We need an automated slide stainer with a touchscreen for small histology labs that still dip by hand. A run takes one rack of standard 76 x 26 x 1 mm slides (ISO 8037) through up to twelve reagents, a running-water rinse and drying. I want at least 50 slides a rack, no more than 1.25 litres of reagent per fill, and the rack in or out of a bath within 4 seconds. Drying should take 12 minutes at most. If the power fails the rack mustn't drop, and the technician must be able to take the slides out by hand.

It goes on a lab bench below wall cupboards: 1.6 m of bench, 650 mm deep with the screen included, and nothing above 850 mm even when it's open. Two people carry it in, so 80 kg empty at most. It shares a UPS, which leaves us 250 W at 230 V. Water comes by a G3/4 hose, waste leaves by a 16 mm bore hose, mains by a C14 lead. The reagents include ethanol and xylene, so the fumes mustn't go into the room. Whatever touches reagent has to lift out without tools and survive a 121 °C autoclave. Loading should be one-handed, with the access staying open by itself. The screen must be readable from the front or the side and not move when somebody taps it with 5 N. It has to pass IEC 61010-1.

We'll build 200 a year and I want parts and assembly under €3,500. We do assembly and test ourselves, with a small machine shop, and have regular suppliers for castings, mouldings, 3D printing, pressings, sheet metal, machining, welding, finishing and electronics.

# The design

## What a run asks for

Twelve reagents, a rinse and a dryer make 14 stations. Two rows of 28 slots at 4 mm pitch hold 56 slides. Each row needs about 28 mm, so the rack is 60 x 118 mm and the tank 70 x 142 mm.

I rate the transfer for 30 N, well above a loaded rack. Twelve fills of 1.1 L add about 13 kg to the empty machine.

## Fitting fourteen baths on the bench

| Choice | Taken | Alternative | Why it loses |
|---|---|---|---|
| Station layout | One row, 80 mm pitch | Two rows of seven | One more 164 mm rim makes the 500 mm from handle to filter 664 mm; it also needs a third axis |
| | | Carousel | 80 mm spacing at the inner ends needs a 180 mm radius; with the tanks, 688 mm across |
| Tank direction | Long side front to back | Long side along the row | 14 x 142 = 1,988 mm |
| Hood hinge | 144 mm from the front | Rear edge | The handle would rise to about 990 mm |
| Travel drive | Gear rack and pinion | Lead screw, 4 mm lead | 260 turns for the 1,040 mm row, against 17 |
| Lift drive | Tr8x4 screw | Pinion of 10 mm radius | 30 N turns it with 300 N mm; a small stepper's detent is about 20 |
| Tanks | Drawn in one piece | Folded and welded | Seams to clean, on 2,800 tanks a year |
| Screen housing | Printed nylon | Moulded | Tools at, say, €30,000 put €150 on each first-year machine |

The body is 1,180 x 425 x 480 mm. The right-hand station is the dryer, and the carriage parks and is loaded there.

## Moving the rack without dropping it

A 3 mm steel beam spans the end plates. It carries the travel rail and gear rack in front and the electronics behind. Carriage and rated rack weigh about 60 N together. On the 136 mm high web alone, 60 x 1160³ / (48 x 210,000 x 636,000) gives 0.015 mm of sag.

The 20-tooth, module 1 pinion moves the carriage 62.8 mm a turn. I set its motor to 0.8 A, so it can push with at most about 267 N mm / 10 mm = 27 N if something blocks it.

The lift motor's shaft is the screw. At 1,100 rpm it moves 73 mm/s, so the 210 mm stroke takes 2.9 s. Lifting 30 N takes 30 x 4 / (2π x 0.4) = 48 N mm. The 10° lead locks when dry. With a wet nut the motor's detent has to hold it.

The rack lies in sloped notches of an open fork and is held only by its weight, so it lifts off at any height. At the notch a prong is 8.5 x 8 mm: 7.5 N x 118 mm / 91 mm³ is about 10 MPa, low for 6061-T6. If a lid has been left on, the rack stays on it while the fork goes on down. Raised, the rack clears the lids by 90 mm. For loading, the fork comes down 70 mm to give a hand room above the rack.

## Baths, running water and warm air

A tank holds 1.4 L to the brim. Filled with 1.1 L, a full rack's glass raises the level by about 12 mm and covers the slides.

Rinse water enters through a nozzle under station 7, rises past the slides and leaves by a window in each end of the tank. The sills are 3 mm above the slides. At 1.5 L/min the 0.9 L in the tank changes in about 36 s. The overflow falls into a drained tray under all the wet stations. A level sensor there shuts the valve if the drain blocks.

The dryer takes room air from under the base, away from the solvent vapour. To stay well inside the 250 W limit I give it a 100 W heater, which leaves 50 W of a 150 W supply for everything else. An estimated 9 m³/h then warms by 100 / (0.0025 x 1.2 x 1005) = 33 K.

## Keeping fumes in and water off the mains

A tinted acrylic hood covers the row. A fan draws air under the back wall and out through 750 g of carbon. The beam separates the electronics from the baths, and a sealed bulkhead separates them from the water valve. Supply, beam, right plate and rear cover are bonded to earth. A reed switch stops motion and heating when the hood opens.

Two 80 N gas struts push cranks on a steel hood frame, because acrylic should not take their point loads. Fully open, 160 N on a 25.5 mm lever gives 4.1 N m, against a hood moment I estimate at 3.1 N m.

The screen turns on a leaning pivot. Disc springs press it on a friction washer with 540 N. At a friction of 0.25 and a mean radius of 10.4 mm it slips at 1.4 N m.

## Materials and processes at 200 a year

| Pieces | Material | Process | What it asks |
|---|---|---|---|
| End plates | Aluminium 6061-T6, 10 mm | Laser, mill, powder coat | Blind threads |
| Cabinet panels | Steel DC01, 1.5 mm | Laser, bend, powder coat | Open corners, holes clear of bends |
| Beam; fence, bulkhead | Steel DC01, 3; 1.5 mm | The same, spot welded | Slots where a long rail is screwed on |
| Deck, tray, dryer duct | Stainless 304 | Laser, bend; tray and deck collar welded | Sealed corners |
| Tanks | Stainless 316, 0.8 mm | Deep drawing | Corners R18, floor R8; one set of tools |
| Lids, slide rack | Stainless 316 | Laser, bend; rack welded | Tabs that locate the weld |
| Hood, cheeks, rib | Acrylic | Laser, hot bend, cement | Wide holes, metal under screw heads |
| Hood frame | Steel S235, 3 mm | Laser, weld | Flat pieces |
| Carriage plate, arm | Aluminium 6061-T6 | Laser, mill, anodise | Flat outlines |
| Lift slide, motor mount | Aluminium 6061-T6 | Mill, anodise | Plain blocks |
| Gear rack; pinion | Steel C45; brass C360 | Mill; hob | Hub below the root circle |
| Screen shell and back | PA12 | Nylon powder printing, paint | 3 mm walls, open hollows |

The end plates are aluminium for the mass limit: in steel the pair would weigh about 18 kg more.

I buy the guides, steppers, hinge, struts, valve, fans, heater, supply, display, switch and carbon cassette. None justifies its own development at this volume.

## Order of assembly

1. Fit the valve and tray to the base; add the end plates and screen.
2. Build the beam with rail, gear rack, supply, board and carriage. Fit blower and duct, then lower the beam in.
3. Fit switch and inlet, and lay the wiring and feed hose.
4. Add deck, back wall and apron, then tanks, lids and rack.
5. Join hood, hinge, struts and top cover on the bench and lower them in.
6. Close the rear cover and drop in the filter.

## Check against the brief

| Target | Verdict |
|---|---|
| Twelve reagents, rinse, drying | Met: 14 stations |
| 50 slides to ISO 8037 | Met: 56 |
| 1.25 L a fill | Met: 1.1 L |
| 4 s in or out | To be tested: 2.9 s at 1,100 rpm |
| Dry in 12 minutes | To be tested: estimated 8 to 9 |
| Rack stays up without power | To be tested with a wet nut |
| Slides out by hand | Met: the rack lifts off the fork |
| 1.6 m of bench | Met: 1.40 m with the screen out |
| 650 mm deep | Met with the hood shut: 586 mm with the screen turned back. While it opens, the hood swings out to about 200 mm in front of the cabinet, so it needs 656 mm, or 742 mm with the screen turned back. Whether it may pass over the bench's edge is still to be asked of the buyer; if not, the hood must fold |
| 850 mm high | Met: about 730 mm, hood open |
| 80 kg empty | Met at the 70 kg I specify; weigh the first machine |
| 250 W | Met: at full load and 85% efficiency the 150 W supply draws about 176 W |
| Water, waste and mains connections | Met: G3/4 valve inlet, 16 mm drain pipe, C14 inlet |
| No tools, 121 °C autoclave | Met for tanks, lids and rack, which are loose 316. Missed for deck, tray, manifold, nozzle and level sensor, which meet drips or carried-over reagent and are cleaned in place. Before release the first four must become loose stainless pieces, in lengths that fit an autoclave, with water and drain joints that part by hand and no apron, buffer or sensor fixed to them; the level must be read without touching the water, and the seals have to be worked out and will add cost |
| Fumes kept from the room | To be tested. Once full, the carbon lets solvent vapour through unnoticed, so the controller counts its running hours and starts no run that would outlast the cassette. Its life has to be measured with all lids off in the warmest room allowed, with both ethanol and xylene in the baths. The open hood spreads the fan's draught over some 0.35 m², so vapour can escape there; a stronger fan or self-closing baths must be worked out |
| One-handed loading, stays open | To be tested: about 6 N at most at the handle |
| Screen seen from front and side | Met: faces the front and, turned back 90°, the right-hand side |
| Screen firm at 5 N | To be tested: 5 N x 173 mm = 0.87 N m against 1.4 |
| IEC 61010-1 | To be tested, once the ignition risk of solvent vapour is worked out for a stopped fan, which nothing senses yet; an airflow sensor must be added |
| €3,500 | Not costed: parts must be quoted and assembly timed before release; shared tank tools, small steppers, flat cut parts and a printed screen housing serve it |

The changes that the autoclave requires before release are not yet in the model: it still has the deck, tray, manifold and nozzle that are cleaned in place and a level sensor that touches the water.

Weak spots, accepted unless I call them open:

- Lids come off by hand and are not sensed. Open: a lid left on makes the slides miss that bath unnoticed, so a sensor for lids must be added.
- The rinse tank stands 25 mm higher than the reagent tanks, and one stroke serves all. About 0.4 L of each reagent fill therefore lies below the slides.
- The drain pipe's axis is only 11.5 mm above the bench, so the waste hose must fall from there.
- The carbon takes up an estimated 190 g of solvent and is a consumable. Twelve open baths of ethanol at 20 °C lose about 18 g an hour through the 30 mm of air below their rims, even without a draught, so a cassette may last only ten hours. Open: the buyer has yet to say whether that will do; if not, the cassette must grow.
- The acrylic hood may be cleaned with detergent only. Open: xylene and ethanol attack acrylic, and splashes or vapour may craze its bend and seams. It needs a resistant clear material, unless loaded samples survive both.
- The tank is a deep draw for its corner radius: 150 mm with 18 mm corners takes more than one draw, with annealing between. Draws and blank must be proved at tool try-out.

design.py (build123d, millimetres) builds the pieces and their assembly, and ends with product, the parts list, where each made piece names the folder of its shop programs. Its other words: bodies: what moves as one, the first standing still; joins: how the copies of a body hold; joints: a tree, each at 0 in the pose drawn; after: joints that move first; holds_by: the pair that keeps a setting, or hand, or load; lifts_off: kept on by its weight, or free to be pulled out; loose: taken away before the rest moves; stops: copies that meet at the end of a range; loops: pins that close a linkage; couples: gears, screws, belts and cables; followers: pushed along until they touch; springs: their two ends; cables: drawn only; order: each copy with the way it comes from, and how far; show: about six seconds of the product at work; comes_out: pulls right out; along: threaded on before the wire is fixed; carries: the load of its use; yearly: how many are made in a year; spec: the ratings, loads, sizes and flows of such a product; aside: pushed off its place meanwhile; harnesses: wires and cables with their ends, holds and runs, cut to length; fills: oil, gas, sand, potting or vacuum in a vessel, not drawn. Part 1 of 3:

FILE: design.py
from math import cos, pi, radians, sin, tan

from build123d import *


# Cabinet
WIDTH, DEPTH, HEIGHT, END_T = 1180, 420, 480, 10
INNER = WIDTH / 2 - END_T
SHEET, THIN, FLANGE = 1.5, 1, 20
RUN = INNER - 2 * SHEET
FLOOR, APRON_Y, DECK_Z, TOP_Z = 22, 8, 165, 477
FLOOR_TOP, BASE_LIP = FLOOR + SHEET, 36
UPSTAND_Y, WALL_Y, WALL_Z = 245, 298, 192
REAR, SILL, LOW_SILL, HATCH = 417, 100, 42, (100, 470)  # the rear wall is cut low behind board and supply
EDGE_R = 2
EDGE_BREAK = 0.3  # on cut edges that a hand or hose meets
# Stations
STATIONS, PITCH, ROW_Y = 14, 80, 150
STATION_X = [(n - (STATIONS - 1) / 2) * PITCH for n in range(STATIONS)]
RINSE_X, DRYER_X = STATION_X[6], STATION_X[-1]
REAGENT_X = [x for x in STATION_X if x not in (RINSE_X, DRYER_X)]
TANK_W, TANK_L, TANK_H, TANK_T, TANK_R, FLOOR_R = 70, 142, 150, 0.8, 18, 8
RIM_W, RIM_L, RIM_R = 75.4, 164, 2.4  # the rim is a grip at each end
TRAY_LEFT, TRAY_RIGHT, TRAY_FRONT, TRAY_BACK, TRAY_H, TRAY_T = -562, 479, 64, 252, 30, 1
TANK_Z = FLOOR_TOP + TRAY_T
LID_W, LID_L, LID_H = 78.6, 170, 4
# Rinse: water rises through the tank, spills into the tray and leaves under the base
MANIFOLD, MANIFOLD_L, FEED_D = 25, 140, 9
NOZZLE_D, NOZZLE_BORE, NOZZLE_L, NOZZLE_SEAT, NOZZLE_TIP = 12, 6, 15, 7, 2
PORT_Z, RINSE_Z = TANK_Z + MANIFOLD / 2, TANK_Z + MANIFOLD
WEIR_W, WEIR_H, WEIR_Z, WINDOW_R, SOCKET_D, WEEP_D, WEEP_X = 32, 8, 152, 3, NOZZLE_D + 0.4, 2.5, 20
G14, G14_CORE, G14_PITCH, G14_L, G34 = 13.16, 11.8, 1.337, 12, 26.44  # ISO 228 pipe threads
RING_D, CORD, GROOVE_D, GROOVE = 14, 2, 18.5, 1.55  # O-ring
DRAIN_X, DRAIN_Y, DRAIN_Z, DRAIN_END, DRAIN_D, DRAIN_WALL = -110, 236, 11.5, 445, 16, 1  # takes a waste hose of 16 bore and its clamp behind the base
VALVE_Z, BULKHEAD_X, BULKHEAD_BACK = 47, 60, 409.5
# Dryer: room air from under the base is heated in a duct and blown in under the slides
DUCT_W, DUCT_H, DUCT_FRONT, DUCT_BACK, COLLAR_T = 61, 40, 223.5, 308, 3
MOUTH_W, MOUTH_H, MOUTH_Z = 42, 28, 46
HEATER_Y, HEATER_T, BLOWER_Y, BLOWER, BLOWER_T, BLOWER_HOLES = 244, 15, 280, 50, 15, 40
# Hood
HOOD_W, HOOD_T, HOOD_LOW, HOOD_TOP, HOOD_BACK = 1156, 5, 167, 474, 140
KNUCKLE, LEAF_T, HINGE_L, HINGE_HOLES = 8, 3, 1110, (-545, -510, *range(-400, 401, 200), 510, 545)
RIB_T, FRAME_T, BAR_H, BAR_END, HOOD_OPEN = 10, 3, 20, 569, 105  # a steel frame carries the acrylic
CRANK_R, CRANK_ANGLE, STRUT_X, ANCHOR_Y, ANCHOR_Z, SPACER = 36, 30, 566.5, 290, 450, 10  # gas struts under the top cover
HINGE_Y, HINGE_Z, LEAF_Z = HOOD_BACK + KNUCKLE / 2, (HOOD_TOP + TOP_Z) / 2, 458
HANDLE_D, HANDLE_SPAN, HANDLE_OUT, HANDLE_R, HANDLE_Z, HANDLE_TAP = 12, 148, 38, 18, 191, 12
# Travel
BEAM_Y, BEAM_T, SHELF_Z = 311, 3, 160
RAIL_Z, RAIL_L, RAIL_X, RAIL_PITCH = 135, 1120, 10, 40  # size 15 miniature guide
RAIL_NUTS = 11  # at each end, behind slots; the rail's middle screws go into threads in the beam
GUIDE_H, GUIDE_HOLES, GUIDE_TAP, GUIDE_X = 16, 25, 4, 15
MODULE, PINION_TEETH, RACK_TEETH, BACKLASH = 1, 20, 360, 0.1
RACK_L, RACK_W, RACK_H, RACK_Z = RACK_TEETH * pi * MODULE, 10, 15, 85
PINION_X, PINION_Z = 27, RACK_Z + MODULE * PINION_TEETH / 2
HUB_D, HUB_L, FACE_W = 16, 7, 8
MOTOR_HOLES, SHAFT_D, PILOT_D = 31, 5, 22.5  # NEMA 17
TRAVEL, OVERRUN = (STATIONS - 1) * PITCH, 2
LOOP_X, LOOP_Y, LOOP_R, TOW_X, HOME_Y, CONDUIT_D, HOLDER = 30, 337, 35, 24, 367, 7.5, 14  # the carriage's wires roll in a U of conduit
LOOP_Z = SHELF_Z + HOLDER / 2
HOME_NOTCH = 10  # the tow bracket is cut away round the home sensor
# Lift, in the carriage's frame: x = 0 is the middle of the station
PLATE_T = 10
PLATE_BACK = BEAM_Y - GUIDE_H
PLATE_Y = PLATE_BACK - PLATE_T
STROKE, ARM_Z, ARM_T, ARM_TIP = 210, 408, 12, 75
FORK_IN, FORK_OUT, FORK_ROOT, NOTCH_W, NOTCH = 31.5, 40, 26, 3, 4
SLIDE_T, SLIDE_H, SLIDE_LEFT, SLIDE_RIGHT = 20, 40, -46, 27
SLIDE_BACK = PLATE_Y - GUIDE_H
SLIDE_Y = SLIDE_BACK - SLIDE_T
SCREW_X, SCREW_Y, SCREW_D, SCREW_L, LEAD, STARTS = -33, SLIDE_Y + SLIDE_T / 2, 8, 320, 4, 2  # Tr8x4
NUT_D, NUT_ROOM, NUT_FLANGE, NUT_HOLES, PIN_D, PIN_L = 10.2, 10.8, 3.5, 16, 5, 32
MOUNT_Z, MOUNT_T, COLUMN_LEFT, COLUMN_TOP = 120, 10, -48, 443
# Slide rack
BASKET_W, BASKET_L, BASKET_Z, BASKET_T, EAR_T, GRIP_D = 60, 118, 265, 1, 1.5, 5
SLOTS, SLOT_PITCH, SLOT_W, SLOT_L = 28, 4, 1.6, 26.8  # ISO 8037 slides
COMB_LOW, SLOT_Z, COMB_TOP, WALL_TOP, TAB, TAB_PLAY = 8, 14, 50, 58, (24, 40), 0.2
ROW_X, SIDE_X = (BASKET_T + SLOT_L) / 2, BASKET_T + SLOT_L
COMB_X = [a * ROW_X + b * (SLOT_L / 2 - 2.5) for a in (-1, 1) for b in (-1, 1)]
EAR_Y, EAR_Z = (BASKET_L - EAR_T) / 2, ARM_Z + ARM_T / 2 - NOTCH - BASKET_Z
GRIP_Z = EAR_Z + 6
# Screen pod, about its hinge
POD_Y, POD_Z, POD_OUT, POD_LEAN, POD_SWING = 329, 321, 20, 20, -22
POD_L, POD_H, POD_T, POD_WALL, POD_NOTCH, LUG_H, POD_GAP = 202, 138, 32, 3, 19, 30, 1
POD_KNUCKLE = POD_H / 2 - LUG_H - POD_GAP
SCREEN_X, SCREEN_W, SCREEN_H = 115, 116, 93
DISPLAY_W, DISPLAY_H, DISPLAY_T, FOAM_T, FOAM_FITTED = 136, 108, 10, 3, 2
SLEEVE_D, SLEEVE_BORE, SLEEVE_L, SLEEVE_SEAT = 12, 9, 19, 8
PIVOT_HOLE, PIVOT_ROOM, PIVOT_SEAT, DISCS, DISC_FITTED = 6.2, 13, 20, 4, 0.82
# Electrics
SWITCH_Y, SWITCH_Z, SWITCH_WALL, ROCKER_Z, ROCKER_TILT = 386, 80, 2, -1, 10
POLE_X, POLE_W, POLE_L, POLE_FLOOR, CONTACT_Y, CONTACT_D = 5.5, 7, 26, -18, 7, 2
BLADE_W, BLADE_L, BLADE_T, BLADE_Z, BLADE_TILT = 5, 17, 0.8, -15, 15
STEM_D, STEM_L, STEM_BORE, PLUNGER_D, PLUNGER_L, PLUNGER_STROKE = 5.4, 11, 3.1, 3, 8, 1.2
SPRING_D, SPRING_WIRE, SPRING_FREE, SPRING_SEAT = 2.8, 0.35, 11, 2  # ten active coils
BOARD_X, BOARD_Z, BOARD_W, BOARD_H, BOARD_T, STANDOFF = 183, 92, 140, 100, 1.6, 12
SUPPLY_X, SUPPLY_Z, INLET_X, INLET_Z = 370, 81, 500, 56
FAN_X, FAN_Z, FAN, FAN_T, FAN_HOLES = 270, 300, 92, 25, 82.5
FILTER_W, FILTER_H, FILTER_T, GASKET, GASKET_FITTED = 300, 200, 30, 8, 6

THREAD_PITCH = {3: 0.5, 4: 0.7, 5: 0.8}
NUT_H, TAG_T = 3.2, 0.8  # M4 nut, ring terminal
CLEAR, HEAD_ROOM, SUNK_D, TIGHT = {3: 3.4, 4: 4.5, 5: 5.5}, {3: 6.5, 4: 8}, 9, 0.05
M3_SLOT = 5  # takes up the scatter of the holes in the long hinge and the travel rail
X, Y, Z = Vector(1, 0, 0), Vector(0, 1, 0), Vector(0, 0, 1)
ON, UNDER = (Align.CENTER, Align.CENTER, Align.MIN), (Align.CENTER, Align.CENTER, Align.MAX)
SIDES = (-1, 1)


def at(x, y, z, up=Z, along=None):
    """A place whose z points along up: for a screw, from the work toward its head."""
    return Plane((x, y, z), x_dir=along or (Y if abs(up.X) == 1 else X), z_dir=up).location


def square(a, b=None):
    return [(i * a / 2, j * (b or a) / 2) for i in SIDES for j in SIDES]


def raised(places, by):
    return [p * Pos(0, 0, by) for p in places]


def on_ends(*spots):
    return [at(s * INNER, y, z, -s * X) for s in SIDES for y, z in spots]


def on_leaf(side, xs):
    """On the hinge leaf of the top cover (side 1) or of the hood (-1)."""
    return [at(x, HINGE_Y + side * KNUCKLE / 2, LEAF_Z, side * Y) for x in xs]


# Places of screws and fittings; those of the drives and pivots take thread locker, those near acrylic a dry nylon patch
BASE_FIX = on_ends((55, 35), (270, 35), (390, 35))
APRON_FIX, APRON_PINS = ([at(x, y, z, -Z) for x in range(-510, 511, 340)] for y, z in ((44, FLOOR), (APRON_Y + 9, DECK_Z - SHEET)))
DECK_FIX = on_ends((58, 152), (215, 152))
WALL_FIX = on_ends((311, 215), (311, 335), (311, 440))
TOP_FIX = on_ends((160, 464), (330, 464), (390, 464))
BEAM_FIX = on_ends((331, 60), (331, 100), (331, 138))
BEAM_STUDS = [at(x, BEAM_Y + 17, FLOOR) for x in (-270, 0, 270)]
SILL_FIX = [at(x, REAR, (LOW_SILL if HATCH[0] < x < HATCH[1] else SILL) - 8, Y) for x in (-540, -260, 20, 130, 440, 540)]
REAR_FIX = SILL_FIX + [at(x, REAR, TOP_Z - 14, Y) for x in (-540, -220, 100, 540)]
HOOD_FIX, LEAF_FIX = raised(on_leaf(-1, HINGE_HOLES), RIB_T), raised(on_leaf(1, HINGE_HOLES), SHEET)
ANCHOR, ANCHORS = Vector(0, ANCHOR_Y, ANCHOR_Z), on_ends((ANCHOR_Y, ANCHOR_Z))
CRANK, CRANK_OPEN = (Vector(0, HINGE_Y, HINGE_Z) + CRANK_R * Y.rotate(Axis.X, -CRANK_ANGLE - a) for a in (0, HOOD_OPEN))
STRUT_SHUT, STRUT_OPEN = (CRANK - ANCHOR).length, (CRANK_OPEN - ANCHOR).length
STRUTS = [at(s * STRUT_X, ANCHOR_Y, ANCHOR_Z, (CRANK - ANCHOR).normalized()) for s in SIDES]
HANDLE_ENDS = [at(s * HANDLE_SPAN / 2, 0, 0, Y) for s in SIDES]
HANDLE_FIX = [Pos(0, HOOD_T, HANDLE_Z) * p for p in HANDLE_ENDS]
RAIL_FIX = [at(RAIL_X + x, BEAM_Y, RAIL_Z, -Y) for x in range(-540, 541, RAIL_PITCH)]
RAIL_SLOTS = RAIL_FIX[:RAIL_NUTS] + RAIL_FIX[-RAIL_NUTS:]
RACK_FIX = [at(x, BEAM_Y, RACK_Z - 8, Y) for x in range(-540, 541, 270)]
SUPPLY_FIX = [at(SUPPLY_X + x, BEAM_Y, SUPPLY_Z + z, -Y) for x, z in square(120, 66)]
BOARD_HOLES = square(BOARD_W - 10, BOARD_H - 10)
BOARD_FIX = [at(BOARD_X + x, BEAM_Y, BOARD_Z + z, Y) for x, z in BOARD_HOLES]
FAN_FIX = [at(FAN_X + x, REAR + SHEET, FAN_Z + z, -Y) for x, z in square(FAN_HOLES)]
VALVE_FIX = [at(RINSE_X + s * 22.5, REAR, VALVE_Z, Y) for s in SIDES]
FITTING, LEVEL = (at(x, TRAY_BACK, PORT_Z, Y) for x in (RINSE_X, 455))
NOZZLE, CLIP_FIX = at(RINSE_X, ROW_Y, RINSE_Z), at(DRAIN_X + 20, 375, FLOOR, -Z)
BLOWER_FIX = [at(DRYER_X + s * BLOWER_HOLES / 2, BLOWER_Y - s * BLOWER_HOLES / 2, FLOOR) for s in SIDES]
DUCT_FIX = [at(DRYER_X + DUCT_W / 2 + 11, y, FLOOR) for y in (256, 290)]
HEATER, HEATER_FIX = Pos(DRYER_X, HEATER_Y, FLOOR_TOP + DUCT_H), [Pos(s * 20, 0) for s in SIDES]
PROBE = at(DRYER_X + DUCT_W / 2 + SHEET, 232, MOUTH_Z, X, Z)
BUSHES = [at(BULKHEAD_X, 335, 110, X), at(DRYER_X - DUCT_W / 2 - SHEET, 286, 50, -X)]
GROMMETS = [at(110, 398, SHELF_Z), at(262, 395, SHELF_Z), at(270, BEAM_Y, 50, -Y)]
EARTHS = {"inlet": (at(470, 350, FLOOR), SHEET, 1), "star": (at(440, 385, FLOOR), SHEET, 4),  # stud, its sheet, and how many rings it takes
          "beam": (at(500, BEAM_Y, 112, Y), BEAM_T, 1), "cover": (at(520, REAR + SHEET, 135, -Y), SHEET, 1)}
EARTH_SCREW = at(INNER, 365, 130, -X)
HOME_FORK = at(DRYER_X + TOW_X + 7, HOME_Y, SHELF_Z, Z, -X)
LIFT_FORK = at(SLIDE_RIGHT + 0.5, PLATE_Y, ARM_Z + 15, -Y, Z)
FORK_FIX = [Pos(-8.5, 0), Pos(-15.5, 0)]
BEAM_TAPS = RAIL_FIX[RAIL_NUTS:-RAIL_NUTS] + [HOME_FORK * f for f in FORK_FIX]
LIFT_RAIL = at(0, PLATE_Y, 303, -Y, Z)
LIFT_RAIL_FIX = [LIFT_RAIL * Pos(x, 0) for x in range(-120, 121, 2 * RAIL_PITCH)]
CARRIAGE_FIX = [at(GUIDE_X + x, PLATE_Y, RAIL_Z + z, -Y) for x, z in square(GUIDE_HOLES)]
SLIDE_FIX = [at(x, SLIDE_Y, ARM_Z + z, -Y) for x, z in square(GUIDE_HOLES)]
ARM_FIX = [at(s * (FORK_ROOT - 5), SLIDE_BACK, ARM_Z, Y) for s in SIDES]
LEAD_NUT, NUT_FIX = at(SCREW_X, SCREW_Y, ARM_Z + SLIDE_H / 2), [Pos(s * NUT_HOLES / 2, 0) for s in SIDES]
LIFT_STOPS = [at(20, PLATE_BACK, ARM_Z - STROKE / 2 + s * ((STROKE + SLIDE_H + PIN_D) / 2 + OVERRUN), -Y) for s in SIDES]
FLAG_FIX = [at(SLIDE_RIGHT, SCREW_Y, ARM_Z + s * 9, X) for s in SIDES]
GUARD_FIX = [at(COLUMN_LEFT, PLATE_Y + PLATE_T / 2, z, -X) for z in (215, 415)]
BRACKET_FIX = [at(TOW_X - x, PLATE_BACK, 184, Y) for x in (0, 14)]
TRAVEL_MOTOR, LIFT_MOTOR = at(PINION_X, PLATE_Y, PINION_Z, Y), at(SCREW_X, SCREW_Y, MOUNT_Z)
CARRIAGE_PORT = at(40, PLATE_Y, 178, Y)
HUB_FIX = at(HUB_D / 2, 0, -HUB_L / 2, X)
MOTOR_FIX = [Pos(x, y) for x, y in square(MOTOR_HOLES)]
GUIDE_FIX = [Pos(x, y, GUIDE_H) for x, y in square(GUIDE_HOLES)]
FOOT_FIX = [at(s * 8, PLATE_Y - SCREW_Y, 0, Y) for s in SIDES]
COLUMN_FIX = [Pos(SCREW_X, SCREW_Y + PLATE_T, MOUNT_Z + MOUNT_T / 2) * p for p in FOOT_FIX]
LUG_FIX = [at(-POD_OUT, s * 10, LUG_H / 2, -X) for s in SIDES]
POD_FIX = [at((POD_NOTCH + POD_L) / 2 + x, POD_T / 2, z, Y) for x, z in square(POD_L - POD_NOTCH - 16, POD_H - 16)]
POSTS = [at(SCREEN_X + x, POD_WALL + DISPLAY_T + FOAM_FITTED - POD_T / 2, z, Y) for x, z in square(DISPLAY_W - 10, DISPLAY_H - 10)]
TIE_MOUNTS = {
    **{f"dryer {n}": at(INNER, y, z, -X) for n, (y, z) in enumerate(((205, 70), (95, 85)), 1)},
    **{f"riser {n}": at(INNER, 385, z, -X, Z) for n, z in enumerate((240, 325), 1)},
    **{f"floor {n}": at(x, 278, FLOOR_TOP) for n, x in enumerate((330, 400), 1)},
    "feed": at(370, 297, FLOOR_TOP),
    **{f"shelf {n}": at(x, 395, SHELF_Z) for n, x in enumerate((330, 420, 510), 1)},
    **{f"column {n}": at(DRYER_X + x, PLATE_Y, z, -Y, Z) for n, (x, z) in enumerate(((46, 135), (35, 215), (35, 330)), 1)},
    "web": at(15, BEAM_Y + BEAM_T, 110, Y),
    "cover": at(FAN_X - 70, REAR, FAN_Z + 50, -Y),
}

CARRIAGE = Pos(DRYER_X, 0, 0)
HOLDERS = [at(TOW_X, LOOP_Y, LOOP_Z + 1), at(LOOP_X, LOOP_Y + 2 * LOOP_R, LOOP_Z, -Z)]
HOLDER_FIX = [Pos(s * 4, 11, HOLDER / 2) for s in SIDES]
BASKET = CARRIAGE * Pos(0, ROW_Y, BASKET_Z)
POD_HINGE = Pos(WIDTH / 2 + POD_OUT, POD_Y, POD_Z) * Rot(-POD_LEAN, 0, 0)
POD = POD_HINGE * Rot(0, 0, POD_SWING)
LOWER_LUG, UPPER_LUG = POD_HINGE * Pos(0, 0, -POD_H / 2), POD_HINGE * Pos(0, 0, POD_H / 2 - LUG_H)
LUG_SCREWS = raised([lug * p for lug in (LOWER_LUG, UPPER_LUG) for p in LUG_FIX], END_T)
LUG_PORT = UPPER_LUG * at(-POD_OUT, 0, LUG_H / 2, -X)
SWITCH = at(WIDTH / 2, SWITCH_Y, SWITCH_Z, X)
ROCKER, POLES = SWITCH * Pos(0, 0, ROCKER_Z) * Rot(ROCKER_TILT, 0, 0), [Pos(s * POLE_X, 0) for s in SIDES]
BLADES = [SWITCH * p * Rot(-BLADE_TILT, 0, 0) for p in raised(POLES, BLADE_Z)]
NOSE_REACH = ((ROCKER_Z - BLADE_Z) * cos(radians(BLADE_TILT)) - BLADE_T - PLUNGER_D / 2) / cos(radians(ROCKER_TILT + BLADE_TILT))
SPRING_FITTED = SPRING_SEAT + NOSE_REACH + PLUNGER_D / 2 - PLUNGER_L
PLUNGERS = [ROCKER * p for p in raised(POLES, SPRING_SEAT - SPRING_FITTED)]
INLET = at(INLET_X, REAR, INLET_Z, Y, -X)
VALVE = at(RINSE_X, REAR - SHEET, VALVE_Z, Y, -X)
HOOD_SENSOR = Pos(566, 29, DECK_Z - SHEET)


def folded(plane, points, t, start, end):
    """Sheet of thickness t on the left of a line through points, with inside radii of t, from start to end along the plane's normal."""
    ways = [(Vector(b) - Vector(a)).normalized() for a, b in zip(points, points[1:])]
    with BuildPart() as strip:
        with BuildSketch(plane.offset(start)):
            with BuildLine():
                marks = [(Vector(points[0]), ways[0])]
                for corner, a, b in zip(points[1:], ways, ways[1:]):
                    setback = (2 * t if a.cross(b).Z > 0 else t) * (a - b).length / (a + b).length
                    marks += [(Vector(corner) - a * setback, a), (Vector(corner) + b * setback, b)]
                marks.append((Vector(points[-1]), ways[-1]))
                for (p, a), (q, b) in zip(marks, marks[1:]):
                    for depth in (0, t):
                        ends = p + Z.cross(a) * depth, q + Z.cross(b) * depth
                        Line(*ends) if a == b else TangentArc(*ends, tangent=a)
                for p, a in (marks[0], marks[-1]):
                    Line(p, p + Z.cross(a) * t)
            make_face()
        extrude(amount=end - start, dir=plane.z_dir)
    return strip.part


def level_web(z, way, y0, y1):
    """A level web, outer face at z, whose end flanges turn up (way 1) or down (-1)."""
    return folded(Plane.ZX, [(z + way * FLANGE, INNER), (z, INNER), (z, -INNER), (z + way * FLANGE, -INNER)][::way], SHEET, y0, y1)


def upright_web(y, z0, z1, t=SHEET, flange=FLANGE):
    """An upright web, front face at y, whose end flanges turn back."""
    return folded(Plane.XY, [(-INNER, y + flange), (-INNER, y), (INNER, y), (INNER, y + flange)], t, z0, z1)


def block(x0, x1, y0, y1, z0, z1, mode=Mode.ADD):
    with Locations((x0, y0, z0)):
        Box(x1 - x0, y1 - y0, z1 - z0, align=Align.MIN, mode=mode)


def drill(places, d, depth=4):
    with Locations(*places):
        Hole(d / 2, depth)


def tap(places, d, depth, run_out=3):
    """Blind threads, drilled run_out pitches deeper."""
    drill(places, d, depth)
    drill(places, d - THREAD_PITCH[d], depth + run_out * THREAD_PITCH[d])


def turned(*steps, bore=0):
    """A round piece from steps of (diameter, from z, to z)."""
    with BuildPart() as p:
        for d, z0, z1 in steps:
            with Locations((0, 0, z0)):
                Cylinder(d / 2, z1 - z0, align=ON)
        if bore:
            Hole(bore / 2)
    return p.part


# ---------------------------------------------------------------- cabinet

def plate_blank(side):
    with BuildPart() as p:
        with BuildSketch(Plane.YZ.offset(side * INNER)) as outline:
            with BuildLine():
                Polyline((4, 0), (42, 0), (42, FLOOR), (DEPTH - 38, FLOOR), (DEPTH - 38, 0), (DEPTH, 0), (DEPTH, HEIGHT), (HOOD_BACK - 4, HEIGHT))
                RadiusArc((4, 0), (HOOD_BACK - 4, HEIGHT), 575)
            make_face()
            fillet(outline.vertices().filter_by(lambda v: abs(v.Y - FLOOR) > 1), 4)
            fillet(outline.vertices().filter_by(lambda v: abs(v.Y - FLOOR) < 1), 10)
            if side > 0:
                with Locations((SWITCH_Y, SWITCH_Z)):  # 22 x 30 rocker cut-out
                    RectangleRounded(22, 30, 1, mode=Mode.SUBTRACT)
        extrude(amount=END_T, dir=side * X)
    return p.part


def end_plate(side):
    with BuildPart() as p:
        add(plate_blank(side))
        fillet(p.faces().sort_by(Axis((0, 0, 0), side * X))[-1].outer_wire().edges(), EDGE_R)
        tap(BASE_FIX + DECK_FIX + WALL_FIX + TOP_FIX + BEAM_FIX + ANCHORS + [EARTH_SCREW], 4, 7.7, 1.6)
    return p.part


def make_left_plate():
    return end_plate(-1)


def make_right_plate():
    with BuildPart() as p:
        add(end_plate(1))
        with Locations(*LUG_SCREWS):
            CounterSinkHole(CLEAR[4] / 2, SUNK_D / 2, END_T + 1, 90)
        drill([LUG_PORT], SLEEVE_BORE, END_T + 1)
        with BuildSketch(Plane(SWITCH).offset(-SWITCH_WALL)):  # room for the rocker's catches
            RectangleRounded(30, 40, 4.5)
        extrude(amount=-END_T, mode=Mode.SUBTRACT)
    return p.part


def make_base():
    with BuildPart() as p:
        add(folded(Plane.YZ, [(30, FLOOR + BASE_LIP), (30, FLOOR), (REAR, FLOOR), (REAR, SILL)], SHEET, -RUN, RUN))
        add(level_web(FLOOR, 1, 36, REAR - 6))
        drill(BASE_FIX + VALVE_FIX, CLEAR[4])
        drill(SILL_FIX + APRON_FIX + [CLIP_FIX], 5.4)
        drill(BEAM_STUDS + BLOWER_FIX + DUCT_FIX + [EARTHS[n][0] for n in ("inlet", "star")], 4)
        drill([VALVE], 28)
        block(*HATCH, REAR - SHEET, REAR, LOW_SILL, SILL, Mode.SUBTRACT)
        with BuildSketch(Plane.XY.offset(FLOOR)):
            with Locations((DRAIN_X, 305)):  # lets the drain pipe through, and a leak out
                RectangleRounded(DRAIN_D + 6, 206, 3)
            with Locations((DRYER_X, BLOWER_Y)), GridLocations(9, 0, 4, 1):  # the dryer's intake
                SlotOverall(34, 6, rotation=90)
        extrude(amount=SHEET, mode=Mode.SUBTRACT)
        with Locations(INLET):
            Box(27.4, 31.4, 8, mode=Mode.SUBTRACT)
    return p.part


def make_apron():
    top, low = DECK_Z - SHEET, FLOOR - SHEET
    with BuildPart() as p:
        add(folded(Plane.YZ, [(APRON_Y + 15, top), (APRON_Y, top), (APRON_Y, low), (APRON_Y + 46, low)], SHEET, 0.5 - INNER, INNER - 0.5))
        drill(APRON_FIX + APRON_PINS, CLEAR[5])
    return p.part


def make_deck():
    with BuildPart() as p:
        add(folded(Plane.YZ, [(UPSTAND_Y, DECK_Z + 16), (UPSTAND_Y, DECK_Z), (0, DECK_Z), (0, DECK_Z - 13)], SHEET, -RUN, RUN))
        add(level_web(DECK_Z, -1, 44, 236))
        with BuildSketch(Plane.XY.offset(DECK_Z)):
            with Locations([(x, ROW_Y) for x in STATION_X]):
                RectangleRounded(TANK_W + 2, TANK_L + 2, TANK_R + 1)
        extrude(amount=-SHEET, mode=Mode.SUBTRACT)
        drill(DECK_FIX, CLEAR[4])
    return p.part


def make_back_wall():
    top = TOP_Z - SHEET
    with BuildPart() as p:
        add(folded(Plane.YZ, [(WALL_Y + 14, top), (WALL_Y, top), (WALL_Y, WALL_Z), (WALL_Y + 14, WALL_Z)], SHEET, -RUN, RUN))
        add(upright_web(WALL_Y, WALL_Z + 5, TOP_Z - FLANGE - 2))
        drill(WALL_FIX, CLEAR[4])
    return p.part


def hinge_slots(places):
    """The hinge is set by its middle hole; slots take up the scatter of the others."""
    with BuildSketch(Plane(places[HINGE_HOLES.index(0)])) as slots:
        Circle(CLEAR[3] / 2)
        with Locations([(x, 0) for x in HINGE_HOLES if x]):
            SlotOverall(M3_SLOT, CLEAR[3])
    return slots.sketch


def make_top_cover():
    front = HOOD_BACK + KNUCKLE
    with BuildPart() as p:
        add(folded(Plane.YZ, [(REAR, TOP_Z - 24), (REAR, TOP_Z), (front, TOP_Z), (front, LEAF_Z - 9)], SHEET, -RUN, RUN))
        add(level_web(TOP_Z, -1, front + 5, REAR - 5))
        for s in SIDES:  # way for the struts
            block(*sorted((s * HINGE_L / 2, s * RUN)), front, front + SHEET, LEAF_Z - 9, TOP_Z - 12, Mode.SUBTRACT)
        drill(TOP_FIX, CLEAR[4])
        extrude(hinge_slots(LEAF_FIX), -SHEET, mode=Mode.SUBTRACT)
        drill(REAR_FIX, 5.4)
    return p.part


def grille(y):
    """Slots over the fan, too narrow for a finger."""
    with BuildSketch(Plane(at(FAN_X, y, FAN_Z, Y))) as slots:
        with GridLocations(9, 44, 8, 2):
            SlotOverall(40, 6, rotation=90)
    return slots.sketch


def make_rear_cover():
    edge, y = INNER - 0.5, REAR + SHEET
    with BuildPart() as p:
        block(-edge + 2 * SHEET, edge - 2 * SHEET, REAR, y, SILL - 18, TOP_Z - 2)
        block(HATCH[0] - 8, HATCH[1] + 8, REAR, y, LOW_SILL - 16, SILL)
        add(folded(Plane.XY, [(edge, y - 14), (edge, y), (-edge, y), (-edge, y - 14)], SHEET, SHELF_Z + 4, TOP_Z - 28))
        with BuildSketch(Plane(at(300, y, 128, Y))):  # vents of the electronics bay
            with GridLocations(16, 0, 24, 1):
                SlotOverall(36, 3, rotation=90)
        extrude(amount=-SHEET, mode=Mode.SUBTRACT)
        extrude(grille(y), -SHEET, mode=Mode.SUBTRACT)
        drill(REAR_FIX, CLEAR[4])
        drill(FAN_FIX + [EARTHS["cover"][0]], 4)
    return p.part


def make_filter_holder():
    y0, low = REAR + SHEET, FAN_Z - FILTER_H / 2 - SHEET
    y1, half = y0 + GASKET_FITTED + FILTER_T + SHEET, FILTER_W / 2 + 1 + SHEET
    hat = [(half + 18, y0 + SHEET), (half, y0 + SHEET), (half, y1), (-half, y1), (-half, y0 + SHEET), (-half - 18, y0 + SHEET)]
    with BuildPart() as p:
        add(folded(Plane.XY, [(FAN_X + x, y) for x, y in hat], SHEET, low + 5, low + FILTER_H - 12))
        add(folded(Plane.YZ, [(y0 + 0.5, low), (y1, low), (y1, low + 10)], SHEET, FAN_X - half + 6, FAN_X + half - 6))
        with BuildSketch(Plane(at(FAN_X, y1, FAN_Z - 5, Y))):
            RectangleRounded(FILTER_W - 24, FILTER_H - 36, 6)
        extrude(amount=-SHEET, mode=Mode.SUBTRACT)
    return p.part


def beam_blank():
    run = INNER - 2 * BEAM_T
    with BuildPart() as p:
        add(folded(Plane.YZ, [(REAR - 1, SHELF_Z), (BEAM_Y, SHELF_Z), (BEAM_Y, FLOOR_TOP), (BEAM_Y + 26, FLOOR_TOP)], BEAM_T, -run, run))
        add(upright_web(BEAM_Y, 48, SHELF_Z - 10, BEAM_T, 30))
        drill(BEAM_FIX, CLEAR[4])
        drill(SUPPLY_FIX + [HOLDERS[1] * f for f in HOLDER_FIX], CLEAR[3])
        drill(raised(BEAM_STUDS, SHEET), CLEAR[5])
        drill(BOARD_FIX, 4.2)
        drill([EARTHS["beam"][0]], 4)
        drill(GROMMETS, 18)
        drill([at(RINSE_X, BEAM_Y, VALVE_Z, Y)], 20)  # way for the feed hose
        with BuildSketch(*(Plane(f) for f in RACK_FIX)):  # the gear rack is set to the pinion in these slots
            SlotOverall(CLEAR[4] + 2, CLEAR[4], rotation=90)
        extrude(amount=BEAM_T, mode=Mode.SUBTRACT)
        with BuildSketch(*(Plane(f) for f in RAIL_SLOTS)):
            SlotOverall(M3_SLOT, CLEAR[3])
        extrude(amount=-BEAM_T, mode=Mode.SUBTRACT)
    return p.part


def make_beam():  # carries the travel guide and walls off the electronics
    with BuildPart() as p:
        add(beam_blank())
        drill(BEAM_TAPS, 3)
    return p.part


def make_bulkhead():  # shuts the water valve off from board and mains; its edges are sealed
    front, x, foot = BEAM_Y + BEAM_T, BULKHEAD_X, BULKHEAD_X - 16
    with BuildPart() as p:
        add(folded(Plane.XY, [(foot, front), (x, front), (x, BULKHEAD_BACK), (foot, BULKHEAD_BACK)], SHEET, FLOOR_TOP + 7, SHELF_Z - 7))
        block(x - SHEET, x, front + 2 * SHEET, BULKHEAD_BACK - 2 * SHEET, FLOOR_TOP + BEAM_T + 0.5, SHELF_Z - BEAM_T - 0.5)
        add(folded(Plane.ZX, [(SILL, x), (FLOOR_TOP, x), (FLOOR_TOP, foot)], SHEET, BEAM_Y + 27, BULKHEAD_BACK - 2 * SHEET))
        drill(BUSHES, 12)
    return p.part


def make_spill_tray():  # a drained trough under all wet stations
    top = FLOOR_TOP + TRAY_H
    with BuildPart() as p:
        add(folded(Plane.YZ, [(TRAY_FRONT, top), (TRAY_FRONT, FLOOR_TOP), (TRAY_BACK, FLOOR_TOP), (TRAY_BACK, top)], TRAY_T, TRAY_LEFT, TRAY_RIGHT))
        drill([FITTING, LEVEL], 13.5)
        drill([at(DRAIN_X, DRAIN_Y, TANK_Z)], DRAIN_D - 2 * DRAIN_WALL)
    return p.part


def make_tray_end():
    with BuildPart() as p:
        block(0, TRAY_T, TRAY_FRONT, TRAY_BACK, FLOOR_TOP, FLOOR_TOP + TRAY_H)
        fillet(p.edges().filter_by(Axis.X).group_by(Axis.Z)[0], 2 * TRAY_T)
    return p.part


def mitred_tube(length):
    with BuildPart() as p:
        add(turned((DRAIN_D, -DRAIN_D, length), bore=DRAIN_D - 2 * DRAIN_WALL))
        split(bisect_by=Plane((0, 0, 0), z_dir=Z - X))
    return p.part


def make_drain_stub():
    return mitred_tube(FLOOR_TOP - DRAIN_Z)


def make_drain_pipe():
    with BuildPart() as p:
        add(mitred_tube(DRAIN_END - DRAIN_Y))
        chamfer(p.edges().group_by(Axis.Z)[-1], EDGE_BREAK)
    return p.part


# ---------------------------------------------------------------- tanks

def tank_form(depth, wall, size):
    """All that lies above the outer (wall 0) or inner skin of a drawn pot whose flange is size square."""
    under = depth - TANK_T + wall
    with BuildPart() as p:
        with BuildSketch(Plane.XY.offset(under)):
            RectangleRounded(TANK_W - 2 * wall, TANK_L - 2 * wall, TANK_R - wall)
        extrude(amount=wall - under)
        fillet(p.edges().group_by(Axis.Z)[0], FLOOR_R - wall)
        block(-size / 2, size / 2, -size / 2, size / 2, under, under + 20)
        fillet(p.faces().filter_by(Plane.XY).sort_by(Axis.Z)[1].inner_wires()[0].edges(), RIM_R + wall)
    return p.part


def make_tank(depth=TANK_H):
    with BuildPart() as p:
        with BuildSketch():
            RectangleRounded(RIM_W, RIM_L, 8)
        extrude(amount=depth + 1)
        add(tank_form(depth, 0, 2 * RIM_L), mode=Mode.INTERSECT)
        add(tank_form(depth, TANK_T, 2 * RIM_L), mode=Mode.SUBTRACT)
    return p.part


def make_rinse_tank():  # stands over the nozzle, overflows at both ends, and empties by a weep hole in its floor
    with BuildPart() as p:
        add(make_tank(TANK_H - MANIFOLD))
        drill([Pos()], SOCKET_D)
        drill([Pos(WEEP_X, 0)], WEEP_D)
        with BuildSketch(Plane(at(0, 0, WEIR_Z - RINSE_Z, Y))):
            RectangleRounded(WEIR_W, WEIR_H, WINDOW_R)
        extrude(amount=TANK_L, both=True, mode=Mode.SUBTRACT)
    return p.part


def make_dryer_tank():  # its window faces the duct's mouth
    with BuildPart() as p:
        add(make_tank())
        with BuildSketch(Plane(at(0, 0, MOUTH_Z - FLOOR_TOP, Y))):
            RectangleRounded(MOUTH_W, MOUTH_H, WINDOW_R)
        extrude(amount=TANK_L, mode=Mode.SUBTRACT)
    return p.part


def make_lid():
    w, l, low = LID_W / 2, LID_L / 2, TANK_T - LID_H
    with BuildPart() as p:
        add(folded(Plane.YZ, [(l, low), (l, TANK_T), (-l, TANK_T), (-l, low)], TANK_T, 2 * TANK_T - w, w - 2 * TANK_T))
        add(folded(Plane.ZX, [(low, -w), (TANK_T, -w), (TANK_T, w), (low, w)], TANK_T, 2 * TANK_T - l, l - 2 * TANK_T))
    return p.part


def make_manifold():  # G1/4 port; the hose fitting clamps it to the tray's wall
    back, port = TRAY_BACK - TRAY_T, raised([FITTING], -TRAY_T)
    with BuildPart() as p:
        block(RINSE_X - MANIFOLD / 2, RINSE_X + MANIFOLD / 2, back - MANIFOLD_L, back, TANK_Z, RINSE_Z)
        chamfer(p.edges().group_by(Axis.Y)[-1], 1)
        for d, depth in ((GROOVE_D, GROOVE), (G14, G14_L + 1.5), (G14_CORE, 18.5), (FEED_D, back - ROW_Y + 8)):
            drill(port, d, depth)
        drill([NOZZLE], NOZZLE_D, NOZZLE_SEAT)
        drill([NOZZLE], NOZZLE_BORE, MANIFOLD / 2)
    return p.part


def make_nozzle():
    with BuildPart() as p:
        Cylinder((NOZZLE_D + TIGHT) / 2, NOZZLE_L, align=ON)
        chamfer(p.edges().sort_by(Axis.Z)[-1], NOZZLE_TIP)
        Hole(NOZZLE_BORE / 2)
    return p.part


def make_dryer_duct():  # its corners are sealed, and it is bedded on the base
    left, right, top = DRYER_X - DUCT_W / 2 - SHEET, DRYER_X + DUCT_W / 2 + SHEET, FLOOR_TOP + DUCT_H + SHEET
    across = [(FLOOR_TOP, left), (top, left), (top, right), (FLOOR_TOP + SHEET, right), (FLOOR_TOP + SHEET, right + 17)]
    along = [(DUCT_BACK, FLOOR_TOP), (DUCT_BACK, top), (DUCT_FRONT, top), (DUCT_FRONT, FLOOR_TOP)]
    with BuildPart() as p:
        add(folded(Plane.ZX, across, SHEET, DUCT_FRONT + 2 * SHEET, DUCT_BACK - 2 * SHEET))
        add(folded(Plane.YZ, along, SHEET, left + 2 * SHEET, right - 2 * SHEET))
        with BuildSketch(Plane(at(DRYER_X, DUCT_FRONT, MOUTH_Z, Y))):
            RectangleRounded(MOUTH_W - 4, MOUTH_H - 4, WINDOW_R)
        extrude(amount=SHEET, mode=Mode.SUBTRACT)
        drill(DUCT_FIX + [PROBE], CLEAR[4])
        drill([HEATER * f for f in HEATER_FIX], CLEAR[3])
        drill(BUSHES, 12)
    return p.part


def make_dryer_collar():  # keeps what is spilt on the deck out of the dryer's opening
    with BuildPart() as p:
        with BuildSketch():
            RectangleRounded(TANK_W + 10, TANK_L + 10, TANK_R + 5)
            RectangleRounded(TANK_W + 2, TANK_L + 2, TANK_R + 1, mode=Mode.SUBTRACT)
        extrude(amount=COLLAR_T)
    return p.part


def make_heat_shield():  # between the dryer and the last reagent
    with BuildPart() as p:
        Box(TRAY_T, RIM_L, 130, align=ON)
        fillet(p.edges().filter_by(Axis.X), 3)
    return p.part


# ---------------------------------------------------------------- hood

def make_hood():
    with BuildPart() as p:
        add(folded(Plane.YZ, [(HOOD_BACK, HOOD_TOP), (0, HOOD_TOP), (0, HOOD_LOW)], HOOD_T, -HOOD_W / 2, HOOD_W / 2))
        drill(HANDLE_FIX, CLEAR[5], HOOD_T + 1)
    return p.part


def make_cheek():
    top = HOOD_TOP - HOOD_T
    with BuildPart() as p:
        with BuildSketch(Plane.YZ) as outline:
            Polygon((HOOD_T, HOOD_LOW), (20, HOOD_LOW), (HOOD_BACK, 414), (HOOD_BACK, top), (HOOD_T, top), align=None)
            fillet(outline.vertices().sort_by_distance((0, top))[0], HOOD_T)
        extrude(amount=HOOD_T / 2, both=True)
    return p.part


def rib_blank():
    with BuildPart() as p:
        block(HOOD_T - HOOD_W / 2, HOOD_W / 2 - HOOD_T, HOOD_BACK - RIB_T, HOOD_BACK, LEAF_Z - 13, HOOD_TOP - HOOD_T)
    return p.part


def make_hood_rib():  # wide holes let the acrylic grow
    with BuildPart() as p:
        add(rib_blank())
        drill(HOOD_FIX, CLEAR[4], RIB_T + 1)
    return p.part


def make_hood_bar():  # spreads the screws' load over the rib
    with BuildPart() as p:
        block(-BAR_END, BAR_END, HOOD_BACK - RIB_T - FRAME_T, HOOD_BACK - RIB_T, LEAF_Z - BAR_H / 2, LEAF_Z + BAR_H / 2)
        extrude(hinge_slots(HOOD_FIX), FRAME_T, mode=Mode.SUBTRACT)
    return p.part


def hood_arm_blank():
    top, rib, under = HOOD_TOP - HOOD_T, HOOD_BACK - RIB_T, LEAF_Z - 15
    with BuildPart() as p:
        with BuildSketch(Plane.YZ) as outline:
            Polygon((30, top), (30, top - 8), (rib - 12, under - 12), (158, under - 12), (CRANK.Y + 10, CRANK.Z), (CRANK.Y, CRANK.Z + 10), (151, under), (rib, under), (rib, top), align=None)
            fillet(outline.vertices(), 2)
        extrude(amount=FRAME_T / 2, both=True)
    return p.part


def make_hood_arm():  # the hood's top lies on it, and a strut pushes its crank
    with BuildPart() as p:
        add(hood_arm_blank())
        drill([at(*CRANK, X)], 4)
    return p.part


def make_handle():
    half = HANDLE_SPAN / 2
    with BuildPart() as p:
        with BuildLine():
            FilletPolyline((-half, 0), (-half, -HANDLE_OUT), (half, -HANDLE_OUT), (half, 0), radius=HANDLE_R)
        with BuildSketch(Plane(at(-half, 0, 0, Y))):
            Circle(HANDLE_D / 2)
        sweep()
        tap(HANDLE_ENDS, 5, HANDLE_TAP)
    return p.part


# ---------------------------------------------------------------- travel and lift

def make_gear_rack():
    half, slope = pi * MODULE / 4, tan(radians(20))
    root, tip = half - 1.25 * MODULE * slope, half + MODULE * slope
    gap = [(tip, MODULE), (root, -1.25 * MODULE), (-root, -1.25 * MODULE), (-tip, MODULE)]
    teeth = [(RACK_L / 2 - (n + 0.5) * pi * MODULE + x, z) for n in range(RACK_TEETH) for x, z in gap]
    with BuildPart() as p:
        with BuildSketch(Plane(at(0, BEAM_Y, RACK_Z, -Y))):
            Polygon((-RACK_L / 2, MODULE), (-RACK_L / 2, MODULE - RACK_H), (RACK_L / 2, MODULE - RACK_H), (RACK_L / 2, MODULE), *teeth, align=None)
        extrude(amount=RACK_W)
        drill(RACK_FIX, 4, RACK_W + 1)
    return p.part


def make_pinion():
    pitch_r, angle = MODULE * PINION_TEETH / 2, radians(20)
    base_r, root_r, tip_r = pitch_r * cos(angle), pitch_r - 1.25 * MODULE, pitch_r + MODULE
    start = -(pi * MODULE / 2 - BACKLASH) / (2 * pitch_r) - tan(angle) + angle
    rolls = [((tip_r / base_r) ** 2 - 1) ** 0.5 * n / 5 for n in range(6)]
    flank = [(base_r * (cos(start + a) + a * sin(start + a)), base_r * (sin(start + a) - a * cos(start + a))) for a in rolls]
    with BuildSketch() as tooth:
        with BuildLine():
            Polyline((root_r - 1, 0), (root_r * cos(start), root_r * sin(start)), flank[0])
            Spline(*flank)
            Line(flank[-1], (flank[-1][0], 0))
            mirror(about=Plane.XZ)
        make_face()
    with BuildPart() as p:
        Cylinder(HUB_D / 2, HUB_L, align=UNDER)
        with BuildSketch():
            Circle(root_r)
            with PolarLocations(0, PINION_TEETH):
                add(tooth.sketch)
        extrude(amount=FACE_W)
        Hole(SHAFT_D / 2)
        drill([HUB_FIX], 3, HUB_D / 2)
    return p.part


def carriage_blank():
    with BuildPart() as p:
        with BuildSketch(Plane.XZ.offset(-PLATE_BACK)) as outline:
            Polygon((-55, 70), (55, 70), (55, 190), (44, 190), (44, COLUMN_TOP), (COLUMN_LEFT, COLUMN_TOP), (COLUMN_LEFT, 190), (-55, 190), align=None)
            fillet(outline.vertices(), 3)
        extrude(amount=PLATE_T)
        drill([TRAVEL_MOTOR], PILOT_D, PLATE_T)
        drill([CARRIAGE_PORT], 14, PLATE_T)
    return p.part


def make_carriage_plate():
    with BuildPart() as p:
        add(carriage_blank())
        drill(CARRIAGE_FIX + [TRAVEL_MOTOR * m for m in MOTOR_FIX], CLEAR[3], PLATE_T)
        drill(LIFT_RAIL_FIX + [LIFT_FORK * f for f in FORK_FIX], 3, PLATE_T)
        drill(BRACKET_FIX, 4, PLATE_T)
        drill(LIFT_STOPS, PIN_D, PLATE_T)
        with Locations(*COLUMN_FIX):
            CounterBoreHole(CLEAR[4] / 2, HEAD_ROOM[4] / 2, 4.5)
        tap(GUARD_FIX, 3, 6)
    return p.part


def make_motor_mount():
    with BuildPart() as p:
        block(-21.5, 21.5, -21, PLATE_Y - SCREW_Y, 0, MOUNT_T)
        fillet(p.edges().filter_by(Axis.Z).group_by(Axis.Y)[0], 3)
        Hole(PILOT_D / 2)
        drill(MOTOR_FIX, CLEAR[3], MOUNT_T + 1)
        tap([Pos(0, 0, MOUNT_T / 2) * f for f in FOOT_FIX], 4, 10)
    return p.part


def make_lift_slide():  # the nut finds the screw's axis before it is tightened; countersunk screws locate the arm
    with BuildPart() as p:
        block(SLIDE_LEFT, SLIDE_RIGHT, SLIDE_Y, SLIDE_BACK, ARM_Z - SLIDE_H / 2, ARM_Z + SLIDE_H / 2)
        drill([LEAD_NUT], NUT_ROOM, SLIDE_H)
        with Locations(*SLIDE_FIX):
            CounterBoreHole(CLEAR[3] / 2, HEAD_ROOM[3] / 2, 3)
        with Locations(*ARM_FIX):
            CounterSinkHole(CLEAR[4] / 2, SUNK_D / 2, SLIDE_T, 90)
        tap(FLAG_FIX, 3, 6)
        tap([LEAD_NUT * f for f in NUT_FIX], 3, 8)
    return p.part

def arm_blank(stock=0):
    half = [(FORK_IN, SLIDE_Y - 24), (FORK_IN, ARM_TIP), (FORK_OUT, ARM_TIP), (FORK_OUT, SLIDE_Y - 7), (FORK_ROOT, SLIDE_Y - 7), (FORK_ROOT, SLIDE_Y + stock)]
    with BuildPart() as p:
        with BuildSketch(Plane.XY.offset(ARM_Z)) as outline:
            Polygon(*half, *((-x, y) for x, y in half[::-1]), align=None)
            fillet(outline.vertices().filter_by(lambda v: v.Y < SLIDE_Y - 1), 3)
        extrude(amount=ARM_T / 2, both=True)
    return p.part


def make_arm():
    """An open fork. The rack lies in its notches by weight: it lifts straight out at any height, and stays behind if it lands on a lid."""
    with BuildPart() as p:
        add(arm_blank())
        with BuildSketch(Plane.YZ), Locations([(ROW_Y + s * EAR_Y, ARM_Z + ARM_T / 2) for s in SIDES]):
            Trapezoid(NOTCH_W + 2 * NOTCH, NOTCH, 45, rotation=180, align=(Align.CENTER, Align.MIN))
        extrude(amount=FORK_OUT, both=True, mode=Mode.SUBTRACT)
        tap(raised(ARM_FIX, -SLIDE_T), 4, 12)
    return p.part


def make_flag():
    with BuildPart() as p:
        block(SLIDE_RIGHT, SLIDE_RIGHT + THIN, SCREW_Y - 6, PLATE_Y - 7, ARM_Z - 16, ARM_Z + 16)
        drill(FLAG_FIX, CLEAR[3])
    return p.part


def make_screw_guard():
    with BuildPart() as p:
        add(folded(Plane.XY, [(COLUMN_LEFT - THIN, PLATE_BACK), (COLUMN_LEFT - THIN, SLIDE_Y - 3), (-FORK_ROOT - 2, SLIDE_Y - 3)], THIN, 195, COLUMN_TOP - 6))
        drill(GUARD_FIX, CLEAR[3])
    return p.part


def make_tow_bracket():  # tows the conduit; its tip is the flag of the home sensor
    low, tip, edge = LOOP_Z + 1 + HOLDER / 2, HOME_Y + SHEET / 2, TOW_X + 8
    with BuildPart() as p:
        add(folded(Plane.YZ, [(tip, SHELF_Z + 7), (tip, low + SHEET), (PLATE_BACK + SHEET, low + SHEET), (PLATE_BACK + SHEET, WALL_Z - 2)], SHEET, TOW_X - 22, edge))
        block(edge - HOME_NOTCH, edge, HOME_Y - HOME_NOTCH, tip, low - 1.5 * SHEET, low + SHEET, Mode.SUBTRACT)
        block(edge - HOME_NOTCH + SHEET, edge, tip - SHEET, tip, low - 1.5 * SHEET, low)
        drill(BRACKET_FIX, CLEAR[4])
        drill([HOLDERS[0] * f for f in HOLDER_FIX], CLEAR[3])
    return p.part


def make_fence():  # the conduit rolls between it and the rear cover
    y = LOOP_Y - HOLDER / 2 - 1.5
    return folded(Plane.YZ, [(y - 11, SHELF_Z), (y, SHELF_Z), (y, SHELF_Z + 11)], SHEET, 10 - INNER, DRYER_X)


# ---------------------------------------------------------------- slide rack

def make_rack_end():
    """Its tapered foot finds the tank, its neck centres it in the fork, and its shoulders carry it."""
    w, neck, ear = BASKET_W / 2, FORK_IN - 0.3, FORK_OUT
    half = [(w - 7, 0), (w, 10), (w, EAR_Z - 16), (neck, EAR_Z - 8), (neck, EAR_Z), (ear, EAR_Z), (ear, GRIP_Z + 6)]
    with BuildPart() as p:
        with BuildSketch(Plane.XZ) as outline:
            Polygon(*half, *((-x, z) for x, z in half[::-1]), align=None)
            fillet(outline.vertices().filter_by(lambda v: abs(v.X) > FORK_IN or v.Y < 1), 2)
            with Locations((0, 100)):
                RectangleRounded(BASKET_W - 18, 70, 8, mode=Mode.SUBTRACT)
            with Locations((0, GRIP_Z)):  # grip, combs and walls pass through and are welded outside
                Circle((GRIP_D + TAB_PLAY) / 2, mode=Mode.SUBTRACT)
            for xs, (low, high) in ((COMB_X, (COMB_LOW, SLOT_Z)), ((-SIDE_X, 0, SIDE_X), TAB)):
                with Locations([(x, (low + high) / 2) for x in xs]):
                    Rectangle(BASKET_T + TAB_PLAY, high - low + TAB_PLAY, mode=Mode.SUBTRACT)
        extrude(amount=EAR_T / 2, both=True)
    return p.part


def make_rack_side():  # flared to lead the slides in
    t, l = BASKET_T / 2, BASKET_L / 2
    with BuildPart() as p:
        add(folded(Plane.XZ, [(t, SLOT_Z), (t, COMB_TOP), (BASKET_W / 2 - SIDE_X, WALL_TOP)], BASKET_T, EAR_T - l, l - EAR_T))
        block(-t, t, -l, l, *TAB)
    return p.part


def make_rack_divider():
    t, l = BASKET_T / 2, BASKET_L / 2
    with BuildPart() as p:
        block(-t, t, EAR_T - l, l - EAR_T, SLOT_Z, WALL_TOP)
        block(-t, t, -l, l, *TAB)
    return p.part


def make_rack_grip():
    return turned((GRIP_D, -BASKET_L / 2, BASKET_L / 2))


def make_rack_comb():  # stands upright: pointed teeth lead a slide into a slot that guides it all the way down
    t, l, mouth = BASKET_T / 2, BASKET_L / 2, SLOT_PITCH / 2 - 0.3
    half = [(SLOT_W / 2, SLOT_Z), (SLOT_W / 2, COMB_TOP - 3), (mouth, COMB_TOP)]
    with BuildPart() as p:
        block(-t, t, EAR_T - l, l - EAR_T, SLOT_Z, COMB_TOP)
        block(-t, t, -l, l, COMB_LOW, SLOT_Z)
        with BuildSketch(Plane.YZ), GridLocations(SLOT_PITCH, 0, SLOTS, 1):
            Polygon(*half, *((-y, z) for y, z in half[::-1]), align=None)
        extrude(amount=t, both=True, mode=Mode.SUBTRACT)
    return p.part


# ---------------------------------------------------------------- screen pod

def lug():
    with BuildPart() as p:
        Cylinder(POD_T / 2, LUG_H, align=ON)
        block(-POD_OUT, 0, -POD_T / 2, POD_T / 2, 0, LUG_H)
        tap(LUG_FIX, 4, 12)
    return p.part


def make_lower_lug():
    with BuildPart() as p:
        add(lug())
        with Locations(at(0, 0, 0, -Z)):  # friction screw
            CounterBoreHole(PIVOT_HOLE / 2, PIVOT_ROOM / 2, PIVOT_SEAT)
    return p.part


def make_upper_lug():
    with BuildPart() as p:
        add(lug())
        drill([Pos()], SLEEVE_D, SLEEVE_SEAT)
        drill([Pos(), at(-POD_OUT, 0, LUG_H / 2, -X)], SLEEVE_BORE, POD_OUT)  # way for the wires
    return p.part


def make_pivot_sleeve():  # pressed into the upper lug
    with BuildPart() as p:
        Cylinder((SLEEVE_D + TIGHT) / 2, SLEEVE_L, align=ON)
        chamfer(p.edges().sort_by(Axis.Z)[-1], 0.5)
        Hole(SLEEVE_BORE / 2)
    return p.part


def make_friction_washer():
    return turned((POD_T - 2, 0, POD_GAP), bore=6.4)
